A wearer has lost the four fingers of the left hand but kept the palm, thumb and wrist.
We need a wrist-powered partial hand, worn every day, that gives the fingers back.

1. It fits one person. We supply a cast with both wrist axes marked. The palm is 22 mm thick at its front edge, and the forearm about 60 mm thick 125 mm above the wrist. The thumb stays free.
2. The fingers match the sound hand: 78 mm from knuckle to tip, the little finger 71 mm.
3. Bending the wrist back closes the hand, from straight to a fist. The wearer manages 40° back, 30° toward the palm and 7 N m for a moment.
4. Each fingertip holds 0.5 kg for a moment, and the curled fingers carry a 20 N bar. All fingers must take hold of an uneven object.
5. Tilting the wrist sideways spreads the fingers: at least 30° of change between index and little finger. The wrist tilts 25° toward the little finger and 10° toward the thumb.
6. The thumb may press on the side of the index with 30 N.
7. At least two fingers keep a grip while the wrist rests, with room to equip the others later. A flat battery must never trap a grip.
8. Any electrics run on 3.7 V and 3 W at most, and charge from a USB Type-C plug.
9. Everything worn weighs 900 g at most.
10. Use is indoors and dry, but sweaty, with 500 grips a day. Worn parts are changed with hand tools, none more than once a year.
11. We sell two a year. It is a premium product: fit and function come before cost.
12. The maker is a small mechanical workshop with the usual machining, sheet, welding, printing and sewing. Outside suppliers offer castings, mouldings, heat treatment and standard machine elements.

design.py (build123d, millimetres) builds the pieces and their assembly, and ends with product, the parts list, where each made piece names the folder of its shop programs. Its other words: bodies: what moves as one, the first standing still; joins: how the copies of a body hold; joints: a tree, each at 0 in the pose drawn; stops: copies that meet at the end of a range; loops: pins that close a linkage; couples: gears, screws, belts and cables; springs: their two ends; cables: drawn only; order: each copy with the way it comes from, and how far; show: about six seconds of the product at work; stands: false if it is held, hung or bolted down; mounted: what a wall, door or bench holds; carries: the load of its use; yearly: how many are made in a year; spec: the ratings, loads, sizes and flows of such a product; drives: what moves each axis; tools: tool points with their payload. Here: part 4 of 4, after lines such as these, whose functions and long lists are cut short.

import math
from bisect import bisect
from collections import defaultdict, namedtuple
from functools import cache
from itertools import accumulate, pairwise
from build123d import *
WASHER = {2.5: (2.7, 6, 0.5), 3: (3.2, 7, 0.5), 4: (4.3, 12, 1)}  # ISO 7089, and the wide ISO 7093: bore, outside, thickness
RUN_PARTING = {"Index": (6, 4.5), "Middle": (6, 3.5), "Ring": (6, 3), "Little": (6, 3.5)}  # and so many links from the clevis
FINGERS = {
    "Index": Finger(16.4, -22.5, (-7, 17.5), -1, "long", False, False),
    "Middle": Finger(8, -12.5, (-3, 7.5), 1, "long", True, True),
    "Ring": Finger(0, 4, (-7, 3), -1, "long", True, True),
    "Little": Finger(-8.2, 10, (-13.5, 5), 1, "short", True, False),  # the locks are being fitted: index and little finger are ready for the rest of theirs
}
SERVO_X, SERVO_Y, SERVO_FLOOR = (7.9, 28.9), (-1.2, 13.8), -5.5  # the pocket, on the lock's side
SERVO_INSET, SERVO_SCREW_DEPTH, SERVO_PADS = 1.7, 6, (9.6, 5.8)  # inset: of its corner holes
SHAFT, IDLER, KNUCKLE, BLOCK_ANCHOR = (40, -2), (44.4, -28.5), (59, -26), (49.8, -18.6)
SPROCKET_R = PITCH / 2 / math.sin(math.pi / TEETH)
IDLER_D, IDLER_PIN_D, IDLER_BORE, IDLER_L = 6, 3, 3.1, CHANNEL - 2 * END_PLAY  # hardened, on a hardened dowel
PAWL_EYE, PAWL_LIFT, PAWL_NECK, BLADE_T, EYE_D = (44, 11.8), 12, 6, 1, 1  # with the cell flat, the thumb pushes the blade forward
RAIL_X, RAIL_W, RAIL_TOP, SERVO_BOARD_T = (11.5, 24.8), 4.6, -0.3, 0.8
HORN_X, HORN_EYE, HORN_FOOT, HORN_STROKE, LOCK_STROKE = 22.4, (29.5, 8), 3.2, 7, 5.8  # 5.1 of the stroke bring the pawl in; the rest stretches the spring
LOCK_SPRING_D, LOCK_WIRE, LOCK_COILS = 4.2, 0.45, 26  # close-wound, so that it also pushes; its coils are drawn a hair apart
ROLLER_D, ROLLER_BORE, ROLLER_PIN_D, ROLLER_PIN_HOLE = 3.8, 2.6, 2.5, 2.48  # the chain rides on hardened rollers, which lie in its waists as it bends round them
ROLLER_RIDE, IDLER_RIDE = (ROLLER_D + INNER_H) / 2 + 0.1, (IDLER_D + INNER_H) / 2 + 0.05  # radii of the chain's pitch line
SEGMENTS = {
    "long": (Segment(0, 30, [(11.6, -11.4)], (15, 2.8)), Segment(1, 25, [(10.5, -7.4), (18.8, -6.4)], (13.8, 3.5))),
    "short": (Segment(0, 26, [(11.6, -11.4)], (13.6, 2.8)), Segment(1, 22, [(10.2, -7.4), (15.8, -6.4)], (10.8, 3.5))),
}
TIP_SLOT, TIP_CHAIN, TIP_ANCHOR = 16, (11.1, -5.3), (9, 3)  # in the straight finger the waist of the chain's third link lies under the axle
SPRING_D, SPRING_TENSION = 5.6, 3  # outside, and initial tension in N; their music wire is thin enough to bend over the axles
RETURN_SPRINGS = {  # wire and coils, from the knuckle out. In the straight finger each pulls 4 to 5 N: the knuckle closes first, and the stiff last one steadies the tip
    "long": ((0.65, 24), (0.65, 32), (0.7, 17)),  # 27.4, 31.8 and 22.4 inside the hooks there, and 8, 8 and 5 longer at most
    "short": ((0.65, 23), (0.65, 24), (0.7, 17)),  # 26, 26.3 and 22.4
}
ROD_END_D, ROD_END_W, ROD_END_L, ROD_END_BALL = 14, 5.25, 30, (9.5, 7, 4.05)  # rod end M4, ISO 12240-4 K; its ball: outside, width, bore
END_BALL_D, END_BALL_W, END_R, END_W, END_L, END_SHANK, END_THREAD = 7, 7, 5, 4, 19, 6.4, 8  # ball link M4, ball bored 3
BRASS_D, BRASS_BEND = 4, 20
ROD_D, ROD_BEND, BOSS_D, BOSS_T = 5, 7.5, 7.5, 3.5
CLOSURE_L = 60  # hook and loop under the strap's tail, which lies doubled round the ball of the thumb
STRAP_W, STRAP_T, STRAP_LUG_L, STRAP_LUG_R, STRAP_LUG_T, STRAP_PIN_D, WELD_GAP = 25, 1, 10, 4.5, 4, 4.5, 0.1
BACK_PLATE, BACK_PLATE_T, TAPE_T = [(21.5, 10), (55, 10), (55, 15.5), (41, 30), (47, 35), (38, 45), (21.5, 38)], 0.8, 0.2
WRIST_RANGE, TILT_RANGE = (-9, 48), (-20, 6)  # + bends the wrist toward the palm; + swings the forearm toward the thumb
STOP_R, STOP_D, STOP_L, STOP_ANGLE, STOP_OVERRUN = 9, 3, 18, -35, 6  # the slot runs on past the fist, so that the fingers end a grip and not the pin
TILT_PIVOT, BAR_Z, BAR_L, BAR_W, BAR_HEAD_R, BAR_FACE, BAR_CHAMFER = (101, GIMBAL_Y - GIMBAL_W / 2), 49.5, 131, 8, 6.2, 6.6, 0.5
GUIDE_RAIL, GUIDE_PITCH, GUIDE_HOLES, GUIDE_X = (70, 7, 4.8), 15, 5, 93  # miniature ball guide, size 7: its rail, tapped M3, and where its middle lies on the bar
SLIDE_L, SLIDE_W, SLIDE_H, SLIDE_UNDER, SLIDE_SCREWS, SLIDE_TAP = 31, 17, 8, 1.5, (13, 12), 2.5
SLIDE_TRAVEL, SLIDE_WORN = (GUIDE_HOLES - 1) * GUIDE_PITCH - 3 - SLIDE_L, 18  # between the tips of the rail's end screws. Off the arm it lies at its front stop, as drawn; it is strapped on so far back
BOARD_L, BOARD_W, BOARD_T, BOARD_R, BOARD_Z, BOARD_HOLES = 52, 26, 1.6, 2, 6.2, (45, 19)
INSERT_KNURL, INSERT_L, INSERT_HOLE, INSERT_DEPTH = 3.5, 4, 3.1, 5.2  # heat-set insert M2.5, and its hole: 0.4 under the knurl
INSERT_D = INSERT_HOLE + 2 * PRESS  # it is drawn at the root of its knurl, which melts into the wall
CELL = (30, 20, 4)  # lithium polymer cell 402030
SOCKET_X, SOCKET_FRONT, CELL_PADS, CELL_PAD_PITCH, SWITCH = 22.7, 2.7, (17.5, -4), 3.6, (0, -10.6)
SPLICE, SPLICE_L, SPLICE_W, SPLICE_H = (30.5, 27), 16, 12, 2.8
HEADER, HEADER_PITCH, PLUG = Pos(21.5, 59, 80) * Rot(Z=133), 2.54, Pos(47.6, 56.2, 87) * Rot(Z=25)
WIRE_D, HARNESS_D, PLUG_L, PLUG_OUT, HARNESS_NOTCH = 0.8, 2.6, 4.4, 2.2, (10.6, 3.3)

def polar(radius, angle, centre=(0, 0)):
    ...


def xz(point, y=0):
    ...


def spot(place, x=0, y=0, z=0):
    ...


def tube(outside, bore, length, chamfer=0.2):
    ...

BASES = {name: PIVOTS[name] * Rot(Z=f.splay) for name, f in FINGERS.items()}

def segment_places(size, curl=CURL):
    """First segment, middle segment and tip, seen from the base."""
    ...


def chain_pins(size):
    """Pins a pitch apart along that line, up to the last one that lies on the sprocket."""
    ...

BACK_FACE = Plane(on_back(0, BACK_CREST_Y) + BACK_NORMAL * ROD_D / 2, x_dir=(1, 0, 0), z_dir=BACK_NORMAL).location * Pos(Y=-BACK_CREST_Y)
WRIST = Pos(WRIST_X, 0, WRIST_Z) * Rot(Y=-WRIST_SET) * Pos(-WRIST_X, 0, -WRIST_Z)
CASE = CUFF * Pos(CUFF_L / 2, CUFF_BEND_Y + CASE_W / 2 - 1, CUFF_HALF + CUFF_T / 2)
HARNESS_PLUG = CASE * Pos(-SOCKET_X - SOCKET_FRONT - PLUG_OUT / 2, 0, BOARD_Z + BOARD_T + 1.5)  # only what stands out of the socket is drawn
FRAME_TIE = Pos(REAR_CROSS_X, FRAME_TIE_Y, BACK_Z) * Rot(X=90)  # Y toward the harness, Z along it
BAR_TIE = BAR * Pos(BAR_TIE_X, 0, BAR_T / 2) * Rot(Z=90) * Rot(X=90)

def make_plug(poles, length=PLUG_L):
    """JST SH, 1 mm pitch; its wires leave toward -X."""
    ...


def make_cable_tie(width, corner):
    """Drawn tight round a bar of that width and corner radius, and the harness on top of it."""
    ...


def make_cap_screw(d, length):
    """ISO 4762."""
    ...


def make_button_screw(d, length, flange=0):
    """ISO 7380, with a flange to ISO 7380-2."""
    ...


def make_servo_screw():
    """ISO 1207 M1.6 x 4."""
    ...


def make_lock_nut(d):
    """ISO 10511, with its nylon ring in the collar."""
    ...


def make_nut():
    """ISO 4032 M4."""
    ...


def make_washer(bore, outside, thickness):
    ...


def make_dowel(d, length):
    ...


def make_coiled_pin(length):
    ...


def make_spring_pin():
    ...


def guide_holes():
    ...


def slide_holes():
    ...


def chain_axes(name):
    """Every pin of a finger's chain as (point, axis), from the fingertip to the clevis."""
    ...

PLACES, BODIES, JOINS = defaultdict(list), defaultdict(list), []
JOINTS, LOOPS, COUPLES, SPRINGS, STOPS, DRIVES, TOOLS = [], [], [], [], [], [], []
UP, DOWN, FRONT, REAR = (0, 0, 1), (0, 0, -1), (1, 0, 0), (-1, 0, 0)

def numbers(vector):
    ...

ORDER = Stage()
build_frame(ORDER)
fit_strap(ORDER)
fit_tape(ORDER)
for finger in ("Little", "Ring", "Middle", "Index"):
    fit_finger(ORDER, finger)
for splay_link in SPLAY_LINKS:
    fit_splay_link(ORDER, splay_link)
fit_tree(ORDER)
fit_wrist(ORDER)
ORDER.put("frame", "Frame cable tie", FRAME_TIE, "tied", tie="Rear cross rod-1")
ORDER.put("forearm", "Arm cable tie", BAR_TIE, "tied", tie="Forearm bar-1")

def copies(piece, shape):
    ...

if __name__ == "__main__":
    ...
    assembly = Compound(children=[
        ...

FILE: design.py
        *copies("Spare servo plug", make_plug(3)),  # Spare servo plug
        *copies("Frame cable tie", make_cable_tie(ROD_D, ROD_D / 2)),  # Frame cable tie
        *copies("Arm cable tie", make_cable_tie(BAR_W, 0)),  # Arm cable tie
        *copies("Cap screw M2x4", make_cap_screw(2, 4)),  # Cap screw M2x4
        *copies("Cap screw M3x8", make_cap_screw(3, 8)),  # Cap screw M3x8
        *copies("Cap screw M3x10", make_cap_screw(3, 10)),  # Cap screw M3x10
        *copies("Cap screw M3x12", make_cap_screw(3, 12)),  # Cap screw M3x12
        *copies("Cap screw M3x14", make_cap_screw(3, 14)),  # Cap screw M3x14
        *copies("Cap screw M3x35", make_cap_screw(3, 35)),  # Cap screw M3x35
        *copies("Cap screw M4x10", make_cap_screw(4, 10)),  # Cap screw M4x10
        *copies("Cap screw M4x12", make_cap_screw(4, 12)),  # Cap screw M4x12
        *copies("Buckle screw", make_cap_screw(4, 45)),  # Buckle screw
        *copies("Button screw M2.5x6", make_button_screw(2.5, 6)),  # Button screw M2.5x6
        *copies("Button screw M2.5x12", make_button_screw(2.5, 12)),  # Button screw M2.5x12
        *copies("Button screw M2.5x14", make_button_screw(2.5, 14)),  # Button screw M2.5x14
        *copies("Button screw M3x6", make_button_screw(3, 6)),  # Button screw M3x6
        *copies("Button screw M3x8", make_button_screw(3, 8)),  # Button screw M3x8
        *copies("Button screw M3x10", make_button_screw(3, 10)),  # Button screw M3x10
        *copies("Button screw M3x12", make_button_screw(3, 12)),  # Button screw M3x12
        *copies("Button screw M3x16", make_button_screw(3, 16)),  # Button screw M3x16
        *copies("Button screw M4x30", make_button_screw(4, 30)),  # Button screw M4x30
        *copies("Shaft screw", make_button_screw(2.5, 4)),  # Shaft screw
        *copies("Flanged screw", make_button_screw(3, 6, 6.9)),  # Flanged screw
        *copies("Flanged screw M4", make_button_screw(4, 10, 9.4)),  # Flanged screw M4
        *copies("Servo screw", make_servo_screw()),  # Servo screw
        *copies("Insert M2.5", tube(INSERT_D, 2.5, INSERT_L)),  # Insert M2.5
        *copies("Lock nut M3", make_lock_nut(3)),  # Lock nut M3
        *copies("Washer M2.5", make_washer(*WASHER[2.5])),  # Washer M2.5
        *copies("Washer M3", make_washer(*WASHER[3])),  # Washer M3
        *copies("Lock nut M4", make_lock_nut(4)),  # Lock nut M4
        *copies("Nut M4", make_nut()),  # Nut M4
        *copies("Washer M4", make_washer(*WASHER[4])),  # Washer M4
        *copies("Coiled pin 2x6", make_coiled_pin(6)),  # Coiled pin 2x6
        *copies("Coiled pin 2x12", make_coiled_pin(12)),  # Coiled pin 2x12
        *copies("Coiled pin 2x14", make_coiled_pin(14)),  # Coiled pin 2x14
        *copies("Idler pin", make_dowel(IDLER_PIN_D, 14)),  # Idler pin
        *copies("Roller pin 2.5x10", make_dowel(ROLLER_PIN_D, 10)),  # Roller pin 2.5x10
        *copies("Roller pin 2.5x12", make_dowel(ROLLER_PIN_D, 12)),  # Roller pin 2.5x12
        *copies("Stop pin", make_dowel(STOP_D, STOP_L)),  # Stop pin
        *copies("Spring pin", make_spring_pin()),  # Spring pin
    ])


# ================================================================ product
ALUMINIUM, HARD_ALUMINIUM, SHEET_ALUMINIUM = "aluminium 6061-T6", "aluminium 7075-T6", "aluminium 5052-H32"
BENT_BRASS, BRONZE = "brass C260", "phosphor bronze"
STAINLESS, FREE_STAINLESS, HARD_STAINLESS = "stainless steel 304", "stainless steel 303", "stainless steel 420"  # at its welds the frame's rod yields at 215 MPa
CHAIN, ROD_END = "bush chain ANSI 15 (03C), 4.76 mm pitch", "rod end M4, male, ISO 12240-4 K"
SERVO, BALL_LINK = "linear micro servo 1.5 g, 3.7 V 0.25 A, 7 mm stroke", "ball link M4 with 3 mm bore"
BALL_GUIDE = "miniature linear ball guide size 7, stainless, long carriage 31 x 17 x 8, tapped rail 70"
SMALL_BEARING, BIG_BEARING = "spherical plain bearing MBT3, 3 x 10 x 5", "spherical plain bearing GE4E"


def lead(colour, route, d=WIRE_D, offset=0):
    """A wire through (body, point), laid beside that line by the offset."""
    points = [Vector(point) for _, point in route]
    headings = [(b - a).normalized() for a, b in zip(points[:1] + points, points[1:] + points[-1:])]
    sides = [h.cross(Vector(UP)).normalized() for h in headings]
    return {"d": d, "finish": f"{colour} plastic", "through": [[body, numbers(p + s * offset), numbers(h)] for (body, _), p, h, s in zip(route, points, headings, sides)]}


def flat_lead(colours, route):
    return [lead(colour, route, offset=(k - 1) * (WIRE_D + 0.05)) for k, colour in enumerate(colours)]


def at_splice(x, end):
    """Into the splice, at its little-finger end (-1) or its thumb end (+1)."""
    return [("frame", spot(BACK_FACE, SPLICE[0] + x, SPLICE[1] + end * (SPLICE_L / 2 + out), BACK_PLATE_T + TAPE_T + SPLICE_H / 2)) for out in (2, 0)]


def servo_lead(name, colours, loose, fixed, x):
    """From the pads behind the motor, over the base and across the gap to the frame."""
    base, y = BASES[name], FINGERS[name].side * SERVO_PADS[1]
    start = [spot(base, SERVO_PADS[0], y, SERVO_FLOOR + SERVO_BOARD_T), spot(base, SERVO_PADS[0] + 0.3, 1.3 * y, 0.5)]
    return flat_lead(colours, [(f"{name} base", p) for p in start + loose] + [("frame", p) for p in fixed] + at_splice(x, -1))


def header_lead(colour, pin, bow, x):
    start = [spot(HEADER, back, pin * HEADER_PITCH) for back in (-3.5, -6)]
    return lead(colour, [("frame", p) for p in (*start, bow, (31.5 + x, 47, 79.5))] + at_splice(x - 1, 1))


def in_tie(body, tie, width):
    return [(body, spot(tie, 0, (width + HARNESS_D) / 2 + 0.02, z)) for z in (-3, 0, 3)]


def cell_lead(colour, y):
    return lead(colour, [("cuff", spot(CASE, x, y, z)) for x, z in ((CELL[0] / 2, 3), (CELL_PADS[0] - 0.6, 3.8), (CELL_PADS[0], BOARD_Z))])


def chain_route(name):
    """The chain's own centre line from clevis to fingertip."""
    size = FINGERS[name].size
    places = [BASES[name] * place for place in segment_places(size)]
    run = [spot(BASES[name], *pin) for pin, _ in chain_axes(name)[::-1]]
    route = [(f"{name} clevis", run[0]), (f"{name} chain end", run[1]), (f"{name} chain run", run[RUN_PARTING[name][0] - 1])]
    route += [(f"{name} sprocket", spot(BASES[name], *xz(polar(SPROCKET_R, 45, SHAFT))))]
    route += [(f"{name} base", spot(BASES[name], *xz(p))) for p in chain_pins(size)[::-1] if IDLER[1] - 2 < p[1] < SHAFT[1] + 2]
    route += [(f"{name} base", spot(BASES[name], IDLER[0], 0, IDLER[1] - IDLER_RIDE))]
    route += [(f"{name} {link}", spot(place, x, 0, z + ROLLER_RIDE)) for link, place, s in zip(("first", "middle"), places, SEGMENTS[size]) for x, z in s.rollers]
    return lead("dark grey", route + [(f"{name} end link", spot(BASES[name], *xz(chain_pins(size)[1]))), (f"{name} tip", spot(places[2], *xz(TIP_CHAIN)))], 0.5) | {"finish": "dark steel"}


# Supply: one protected 3.7 V cell (1 A), through a MOSFET that the slide switch opens; this is also the stop.
# An MCP73831 charges it with 0.1 A from 5 V at the USB Type-C socket J2; PA5 reads its thermistor.
# Middle, ring and little servo: 3.7 V, 0.25 A each, with its own driver on its board; ATtiny84 pins PA0 to PA2 give the pulses.
# It moves two servos at a time at most: on a full cell three would take 3.6 W.
# The index channel (PA3) ends in the white plug, and the sensor input (PA4) in the pin header; both hang free.
# All of them meet in the taped splice; one harness of seven 28 AWG cores (1.4 A each) crosses the wrist to socket J1.
CABLES = [
    *map(chain_route, FINGERS),
    *servo_lead("Middle", ("#7a2a1c", "black", "#7a2a1c"), [(-10.3, 5, 86.5)], [(2.5, 6, 87), (13, 12, 87), (22, 13.5, 86.5)], -4.2),
    *servo_lead("Ring", ("#a8321f", "black", "white"), [(-10, -4, 89.5)], [(-3, 7.5, 90), (5, 9.5, 90), (15, 9.5, 89), (25, 10.5, 87)], -1.5),
    *servo_lead("Little", ("#5a2616", "#d4401c", "#e8921c"), [(-4, -46.5, 85.5)], [(2.5, -38, 85.5), (12.6, -25, 85.5), (19, -10, 86), (25.5, 2.5, 85.5), (30.5, 10, 85.5)], 1.2),
    header_lead("#c8321c", 1, (29, 53.5, 80), -2.5),
    header_lead("black", -1, (31, 56, 80), -1.5),
    lead("white", [("frame", p) for p in ((40.8, 59.2, 89), (36.3, 58, 89), (34.7, 54, 87), (33, 46, 82))] + at_splice(-0.5, 1)),
    *flat_lead(("white", "black", "#c8321c"), [("frame", p) for p in (spot(PLUG, -PLUG_L / 2), (41, 53, 87), (36.5, 47, 83))] + at_splice(2.5, 1)),
    lead("black", [
        *at_splice(4.2, -1)[::-1], *[("frame", p) for p in ((35, 6, 84.5), (45, -2, 84.5))], *in_tie("frame", FRAME_TIE, ROD_D),
        ("frame", (57, -28, 92)), ("frame", (64, -36, 111)), ("gimbal", spot(WRIST, 105, -47, 101)), ("forearm", spot(WRIST, 116, -57, 75)), *in_tie("forearm", BAR_TIE, BAR_W),
        ("forearm", spot(WRIST, 143, -56, 69)), *[("cuff", p) for p in (spot(WRIST, 132, -42, 93), spot(HARNESS_PLUG, -14), spot(HARNESS_PLUG, -PLUG_OUT / 2))],
    ], HARNESS_D),
    *[cell_lead(colour, CELL_PADS[1] + k * CELL_PAD_PITCH) for k, colour in ((1, "red"), (0, "yellow"), (-1, "black"))],
]


def made(folder, material, finish=None, **more):
    return {"folder": folder, "material": material, **({"finish": finish} if finish else {}), **more}


def bought(name, finish=None, **more):
    return {"bought": name, **({"finish": finish} if finish else {}), **more}


def return_spring(wire, coils):
    free = (coils + 1) * wire + 2 * (SPRING_D - 2 * wire)
    return bought(f"tension spring {wire} x {SPRING_D}, {coils} coils, free length {free:.1f}, initial tension {SPRING_TENSION} N", "zinc steel", material="spring steel", flexible=True)


def shank(d, pitch, length):
    return [{"male": True, "d": d, "pitch": pitch, "from": [0, 0, 0], "to": [0, 0, -length]}]


PIECES = {
    "Back rod": made("back_rod", STAINLESS, "dark steel"),
    "Palm loop": made("palm_loop", STAINLESS, "dark steel"),
    "Front cross rod": made("front_cross_rod", STAINLESS, "dark steel"),
    "Rear cross rod": made("rear_cross_rod", STAINLESS, "dark steel"),
    "Palm cross rod": made("palm_cross_rod", STAINLESS, "dark steel"),
    "Brace": made("brace", STAINLESS, "dark steel"),
    "Thumb brace": made("thumb_brace", STAINLESS, "dark steel"),
    "Wrist lug": made("wrist_lug", STAINLESS, "dark steel"),
    "Pivot boss": made("pivot_boss", STAINLESS, "dark steel"),
    "Pivot saddle": made("pivot_saddle", STAINLESS, "dark steel"),
    "Wrist pin": made("wrist_pin", STAINLESS, "dark steel"),
    "Post plate": made("post_plate", STAINLESS, "dark steel"),
    "Lever post": made("lever_post", STAINLESS, "dark steel"),
    "Back plate": made("back_plate", STAINLESS, "dark steel"),
    "Strap lug": made("strap_lug", STAINLESS, "dark steel"),
    "Strap pin": made("strap_pin", STAINLESS, "dark steel"),
    "Buckle": made("buckle", STAINLESS),
    "Hand strap": made("hand_strap", "fabric", "#1c2446 fabric"),
    "Index base": made("index_base", ALUMINIUM),
    "Middle base": made("middle_base", ALUMINIUM),
    "Ring base": made("ring_base", ALUMINIUM),
    "Little base": made("little_base", ALUMINIUM),
    "Knuckle block": made("knuckle_block", ALUMINIUM),
    "First segment long": made("first_segment_long", ALUMINIUM),
    "Middle segment long": made("middle_segment_long", ALUMINIUM),
    "First segment short": made("first_segment_short", ALUMINIUM),
    "Middle segment short": made("middle_segment_short", ALUMINIUM),
    "Fingertip": made("fingertip", ALUMINIUM),
    "Joint axle": made("joint_axle", FREE_STAINLESS),
    "End axle": made("end_axle", FREE_STAINLESS),
    "Anchor sleeve": made("anchor_sleeve", FREE_STAINLESS),
    "Idler": made("idler", HARD_STAINLESS),
    "Roller": made("roller", HARD_STAINLESS),
    "Shaft bush": made("shaft_bush", BRONZE),
    "Sprocket shaft": made("sprocket_shaft", "bearing steel 100Cr6"),
    "Sprocket": made("sprocket", HARD_STAINLESS),
    "Ratchet wheel": made("ratchet_wheel", HARD_ALUMINIUM),
    "Left pawl": made("left_pawl", HARD_STAINLESS),
    "Right pawl": made("right_pawl", HARD_STAINLESS),
    "Pivot sleeve": made("pivot_sleeve", FREE_STAINLESS),
    "Main sleeve": made("main_sleeve", FREE_STAINLESS),
    "Fork sleeve": made("fork_sleeve", FREE_STAINLESS),
    "Main bush": made("main_bush", BRONZE),
    "Tilt bush": made("tilt_bush", BRONZE),
    "Crank pivot": made("crank_pivot", BRONZE),
    "Clevis": made("clevis", ALUMINIUM),
    "Balance bar": made("balance_bar", HARD_ALUMINIUM),
    "Fork link": made("fork_link", HARD_ALUMINIUM),
    "Twisted fork link": made("twisted_fork_link", HARD_ALUMINIUM),
    "Main bar": made("main_bar", HARD_ALUMINIUM),
    "Centre link": made("centre_link", ALUMINIUM),
    "Lever": made("lever", HARD_ALUMINIUM),
    "Index link": made("index_link", HARD_ALUMINIUM),
    "Middle link": made("middle_link", HARD_ALUMINIUM),
    "Ring link": made("ring_link", STAINLESS),
    "Gimbal": made("gimbal", ALUMINIUM),
    "Push link": made("push_link", ALUMINIUM),
    "Crank": made("crank", SHEET_ALUMINIUM),
    "Ear post": made("ear_post", ALUMINIUM),
    "Forearm bar": made("forearm_bar", ALUMINIUM),
    "Splay rod": made("splay_rod", BENT_BRASS),
    "Strut": made("strut", BENT_BRASS),
    "Strut post": made("strut_post", ALUMINIUM),
    "Cuff": made("cuff", SHEET_ALUMINIUM),
    "Liner": made("liner", "foam", "black foam"),
    "Arm strap": made("arm_strap", "fabric", "#1c2446 fabric"),
    "Case": made("case", "PA12", "dark grey plastic"),
    "Lid": made("lid", "PA12", "dark grey plastic"),
    "Controller board": made("controller_board", "FR4"),
    "Gusset": made("gusset", STAINLESS, "dark steel"),
    "Index chain in tip": bought(CHAIN, "dark steel", material="steel"),
    "Index chain in middle segment": bought(CHAIN, "dark steel", material="steel"),
    "Index chain in first segment": bought(CHAIN, "dark steel", material="steel"),
    "Index chain on sprocket": bought(CHAIN, "dark steel", material="steel"),
    "Index chain in run": bought(CHAIN, "dark steel", material="steel"),
    "Index chain to clevis": bought(CHAIN, "dark steel", material="steel"),
    "Middle chain in tip": bought(CHAIN, "dark steel", material="steel"),
    "Middle chain in middle segment": bought(CHAIN, "dark steel", material="steel"),
    "Middle chain in first segment": bought(CHAIN, "dark steel", material="steel"),
    "Middle chain on sprocket": bought(CHAIN, "dark steel", material="steel"),
    "Middle chain in run": bought(CHAIN, "dark steel", material="steel"),
    "Middle chain to clevis": bought(CHAIN, "dark steel", material="steel"),
    "Ring chain in tip": bought(CHAIN, "dark steel", material="steel"),
    "Ring chain in middle segment": bought(CHAIN, "dark steel", material="steel"),
    "Ring chain in first segment": bought(CHAIN, "dark steel", material="steel"),
    "Ring chain on sprocket": bought(CHAIN, "dark steel", material="steel"),
    "Ring chain in run": bought(CHAIN, "dark steel", material="steel"),
    "Ring chain to clevis": bought(CHAIN, "dark steel", material="steel"),
    "Little chain in tip": bought(CHAIN, "dark steel", material="steel"),
    "Little chain in middle segment": bought(CHAIN, "dark steel", material="steel"),
    "Little chain in first segment": bought(CHAIN, "dark steel", material="steel"),
    "Little chain on sprocket": bought(CHAIN, "dark steel", material="steel"),
    "Little chain in run": bought(CHAIN, "dark steel", material="steel"),
    "Little chain to clevis": bought(CHAIN, "dark steel", material="steel"),
    "Return spring long 1": return_spring(*RETURN_SPRINGS["long"][0]),
    "Return spring long 2": return_spring(*RETURN_SPRINGS["long"][1]),
    "Return spring long 3": return_spring(*RETURN_SPRINGS["long"][2]),
    "Return spring short 1": return_spring(*RETURN_SPRINGS["short"][0]),
    "Return spring short 2": return_spring(*RETURN_SPRINGS["short"][1]),
    "Return spring short 3": return_spring(*RETURN_SPRINGS["short"][2]),
    "Lock spring": bought(f"tension spring {LOCK_WIRE} x {LOCK_SPRING_D}, {LOCK_COILS} coils", "stainless steel", material="stainless spring steel 301", flexible=True),
    "Clutch": bought("one-way roller clutch OWC812, 8 x 12 x 5.4, 1.1 N m", "steel", grams=1.6),
    "Servo board": bought(SERVO, "#55524c plastic", grams=0.5),
    "Servo rail": bought(SERVO, "#e8e6df plastic", grams=0.4),
    "Servo motor": bought(SERVO, "nickel", grams=0.4),
    "Servo clip": bought(SERVO, "#e8e6df plastic", grams=0.1),
    "Servo horn": bought(SERVO, "#e8e6df plastic", grams=0.1),
    "Small bearing ring": bought(SMALL_BEARING, "steel", grams=1.5),
    "Small bearing ball": bought(SMALL_BEARING, "steel", grams=0.6),
    "Big bearing ring": bought(BIG_BEARING, "steel", grams=1.8),
    "Big bearing ball": bought(BIG_BEARING, "steel", grams=1.2),
    "Rod end": bought(ROD_END, "zinc steel", material="steel", grams=6, threads=[{"male": True, "d": 4, "pitch": 0.7, "from": [ROD_END_L, 0, 0], "to": [ROD_END_D / 2 + 4, 0, 0]}]),
    "Rod end ball": bought(ROD_END, "steel", material="bearing steel 100Cr6", grams=2.5),
    "Ball link": bought(BALL_LINK, "black plastic", material="PA6-GF30", grams=0.7, threads=[{"male": False, "d": BRASS_D, "pitch": 0.7, "from": [END_L, 0, 0], "to": [END_L - END_THREAD - 2, 0, 0]}]),
    "Ball link ball": bought(BALL_LINK, "nickel", grams=1),
    "Guide rail": bought(BALL_GUIDE, "stainless steel", grams=15.4, threads=[{"male": False, "d": 3, "pitch": 0.5, "from": [*at, 0], "to": [*at, GUIDE_RAIL[2]]} for at in guide_holes()]),

    "Cuff slide": bought(BALL_GUIDE, "stainless steel", grams=14, threads=[{"male": False, "d": 2, "pitch": 0.4, "from": [*at, SLIDE_H], "to": [*at, SLIDE_H - SLIDE_TAP]} for at in slide_holes()]),
    "Cell": bought("lithium polymer cell 402030, 3.7 V 200 mAh 5 C, with protection circuit and thermistor", "aluminium", grams=4.5),
    "Hook pad": bought("self-adhesive hook tape 38 x 20", "black plastic", grams=0.4),
    "Hook tape": bought(f"sew-on hook tape {STRAP_W} x {CLOSURE_L}", "black fabric", material="fabric", grams=0.6),
    "Loop tape": bought(f"sew-on loop tape {STRAP_W} x {CLOSURE_L}", "black fabric", material="fabric", grams=0.6),
    "Stitching": bought("bonded nylon sewing thread Tex 70", "black fabric", material="fabric"),
    "Front tape": bought("masking tape 25 mm", "#cfc9a6 paper", grams=0.1),
    "Rear tape": bought("masking tape 25 mm", "#cfc9a6 paper", grams=0.1),
    "Splice": bought("solder-sleeve wire splice, taped", "#cfc9a6 paper", grams=0.5),
    "Pin header": bought("pin header 1 x 3, 2.54 mm", "black plastic", grams=0.2),
    "Harness plug": bought("plug JST SHR-08V", "white plastic", grams=0.2),
    "Spare servo plug": bought("plug JST SHR-03V", "white plastic", grams=0.1),
    "Frame cable tie": bought("cable tie 2.5 x 100", "black plastic", material="PA6", grams=0.2),
    "Arm cable tie": bought("cable tie 2.5 x 100", "black plastic", material="PA6", grams=0.2),
    "Cap screw M2x4": bought("ISO4762 M2x4", "blackened steel"),
    "Cap screw M3x8": bought("ISO4762 M3x8", "blackened steel"),
    "Cap screw M3x10": bought("ISO4762 M3x10", "blackened steel"),
    "Cap screw M3x12": bought("ISO4762 M3x12", "blackened steel"),
    "Cap screw M3x14": bought("ISO4762 M3x14", "blackened steel"),
    "Cap screw M3x35": bought("ISO4762 M3x35", "blackened steel"),
    "Cap screw M4x10": bought("ISO4762 M4x10", "blackened steel"),
    "Cap screw M4x12": bought("ISO4762 M4x12", "blackened steel"),
    "Buckle screw": bought("ISO4762 M4x45", "stainless steel"),
    "Button screw M2.5x6": bought("ISO7380 M2.5x6", "blackened steel"),
    "Button screw M2.5x12": bought("ISO7380 M2.5x12", "blackened steel"),
    "Button screw M2.5x14": bought("ISO7380 M2.5x14", "blackened steel"),
    "Button screw M3x6": bought("ISO7380 M3x6", "blackened steel"),
    "Button screw M3x8": bought("ISO7380 M3x8", "blackened steel"),
    "Button screw M3x10": bought("ISO7380 M3x10", "blackened steel"),
    "Button screw M3x12": bought("ISO7380 M3x12", "blackened steel"),
    "Button screw M3x16": bought("ISO7380 M3x16", "blackened steel"),
    "Button screw M4x30": bought("ISO7380 M4x30", "blackened steel"),
    "Shaft screw": bought("ISO7380 M2.5x4", "blackened steel"),
    "Flanged screw": bought("flanged button screw ISO 7380-2 M3x6", "dark steel", threads=shank(3, 0.5, 6)),
    "Flanged screw M4": bought("flanged button screw ISO 7380-2 M4x10", "blackened steel", threads=shank(4, 0.7, 10)),
    "Servo screw": bought("slotted screw ISO 1207 M1.6x4, brass", "brass", threads=shank(1.6, 0.35, 4)),
    "Insert M2.5": bought(f"heat-set insert M2.5 x {INSERT_L}, {INSERT_KNURL} over the knurl", "brass", threads=[{"male": False, "d": 2.5, "pitch": 0.45, "from": [0, 0, INSERT_L], "to": [0, 0, 0]}]),
    "Lock nut M3": bought("ISO10511 M3"),
    "Washer M2.5": bought("ISO7089 M2.5"),
    "Washer M3": bought("ISO7089 M3"),
    "Lock nut M4": bought("ISO10511 M4"),
    "Nut M4": bought("ISO4032 M4"),
    "Washer M4": bought("wide washer ISO 7093 M4", "zinc steel", material="steel"),
    "Coiled pin 2x6": bought("coiled spring pin ISO 8750 2x6", "steel", material="spring steel"),
    "Coiled pin 2x12": bought("coiled spring pin ISO 8750 2x12", "steel", material="spring steel"),
    "Coiled pin 2x14": bought("coiled spring pin ISO 8750 2x14", "steel", material="spring steel"),
    "Idler pin": bought("hardened dowel pin ISO 8734 3x14", "steel", material="bearing steel 100Cr6"),
    "Roller pin 2.5x10": bought("hardened dowel pin ISO 8734 2.5x10", "steel", material="bearing steel 100Cr6"),
    "Roller pin 2.5x12": bought("hardened dowel pin ISO 8734 2.5x12", "steel", material="bearing steel 100Cr6"),
    "Stop pin": bought("hardened dowel pin ISO 8734 3x18", "steel", material="bearing steel 100Cr6"),
    "Spring pin": bought("spring pin ISO 8752 1.5x12", "blackened steel", material="spring steel"),
}

product = {
    "name": "Wrist-powered partial hand with chain tendons",
    "yearly": 2,
    "pieces": PIECES,
    "bodies": dict(BODIES),
    "joins": JOINS,
    "joints": JOINTS,
    "stops": STOPS,
    "loops": LOOPS,
    "couples": COUPLES,
    "springs": SPRINGS,
    "drives": DRIVES,
    "tools": TOOLS,
    "cables": CABLES,
    "order": ORDER.steps,
    "show": [
        {"move": {"wrist": WRIST_RANGE[1] - 2, "cuff slide": SLIDE_WORN}, "seconds": 1.4},  # the hand opens
        {"move": {"wrist": WRIST_RANGE[1] - 4, "wrist tilt": TILT_RANGE[0] + 1, "cuff slide": SLIDE_WORN - 15}, "seconds": 0.8},  # the fingers close up
        {"move": {"wrist tilt": TILT_RANGE[1] - 1, "cuff slide": SLIDE_WORN + 4.5}, "seconds": 0.9},  # and spread
        {"move": {"wrist": 16, "wrist tilt": 0, "cuff slide": SLIDE_WORN}, "seconds": 1},  # it takes hold
        {"move": {"main bar": 6, "index side fork": -6, "little side fork": -6}, "seconds": 0.6},  # the whippletree shares the pull
        {"move": {"wrist": WRIST_RANGE[0] + 3, "main bar": 0, "index side fork": 0, "little side fork": 0}, "seconds": 0.8},  # a fist
        {"move": {"wrist": 0}, "seconds": 0.3},
        {"move": {f"{name} {part}": to for name, f in FINGERS.items() if f.pawl for part, to in (("lock", LOCK_STROKE), ("pawl", -PAWL_LIFT))}, "seconds": 0.5},  # the pawls go in
    ],
    "carries": [{"on": [f"Middle segment long-{k}" for k in (1, 2, 3)], "newtons": 20, "way": [-1, 0, 0]}],
    "spec": {"grams": 900, "volts": 3.7, "watts": 3},
    "stands": False,
    "mounted": ["Back rod-1"],  # it is worn: frame and strap sit on the hand, and the cuff on the forearm
}
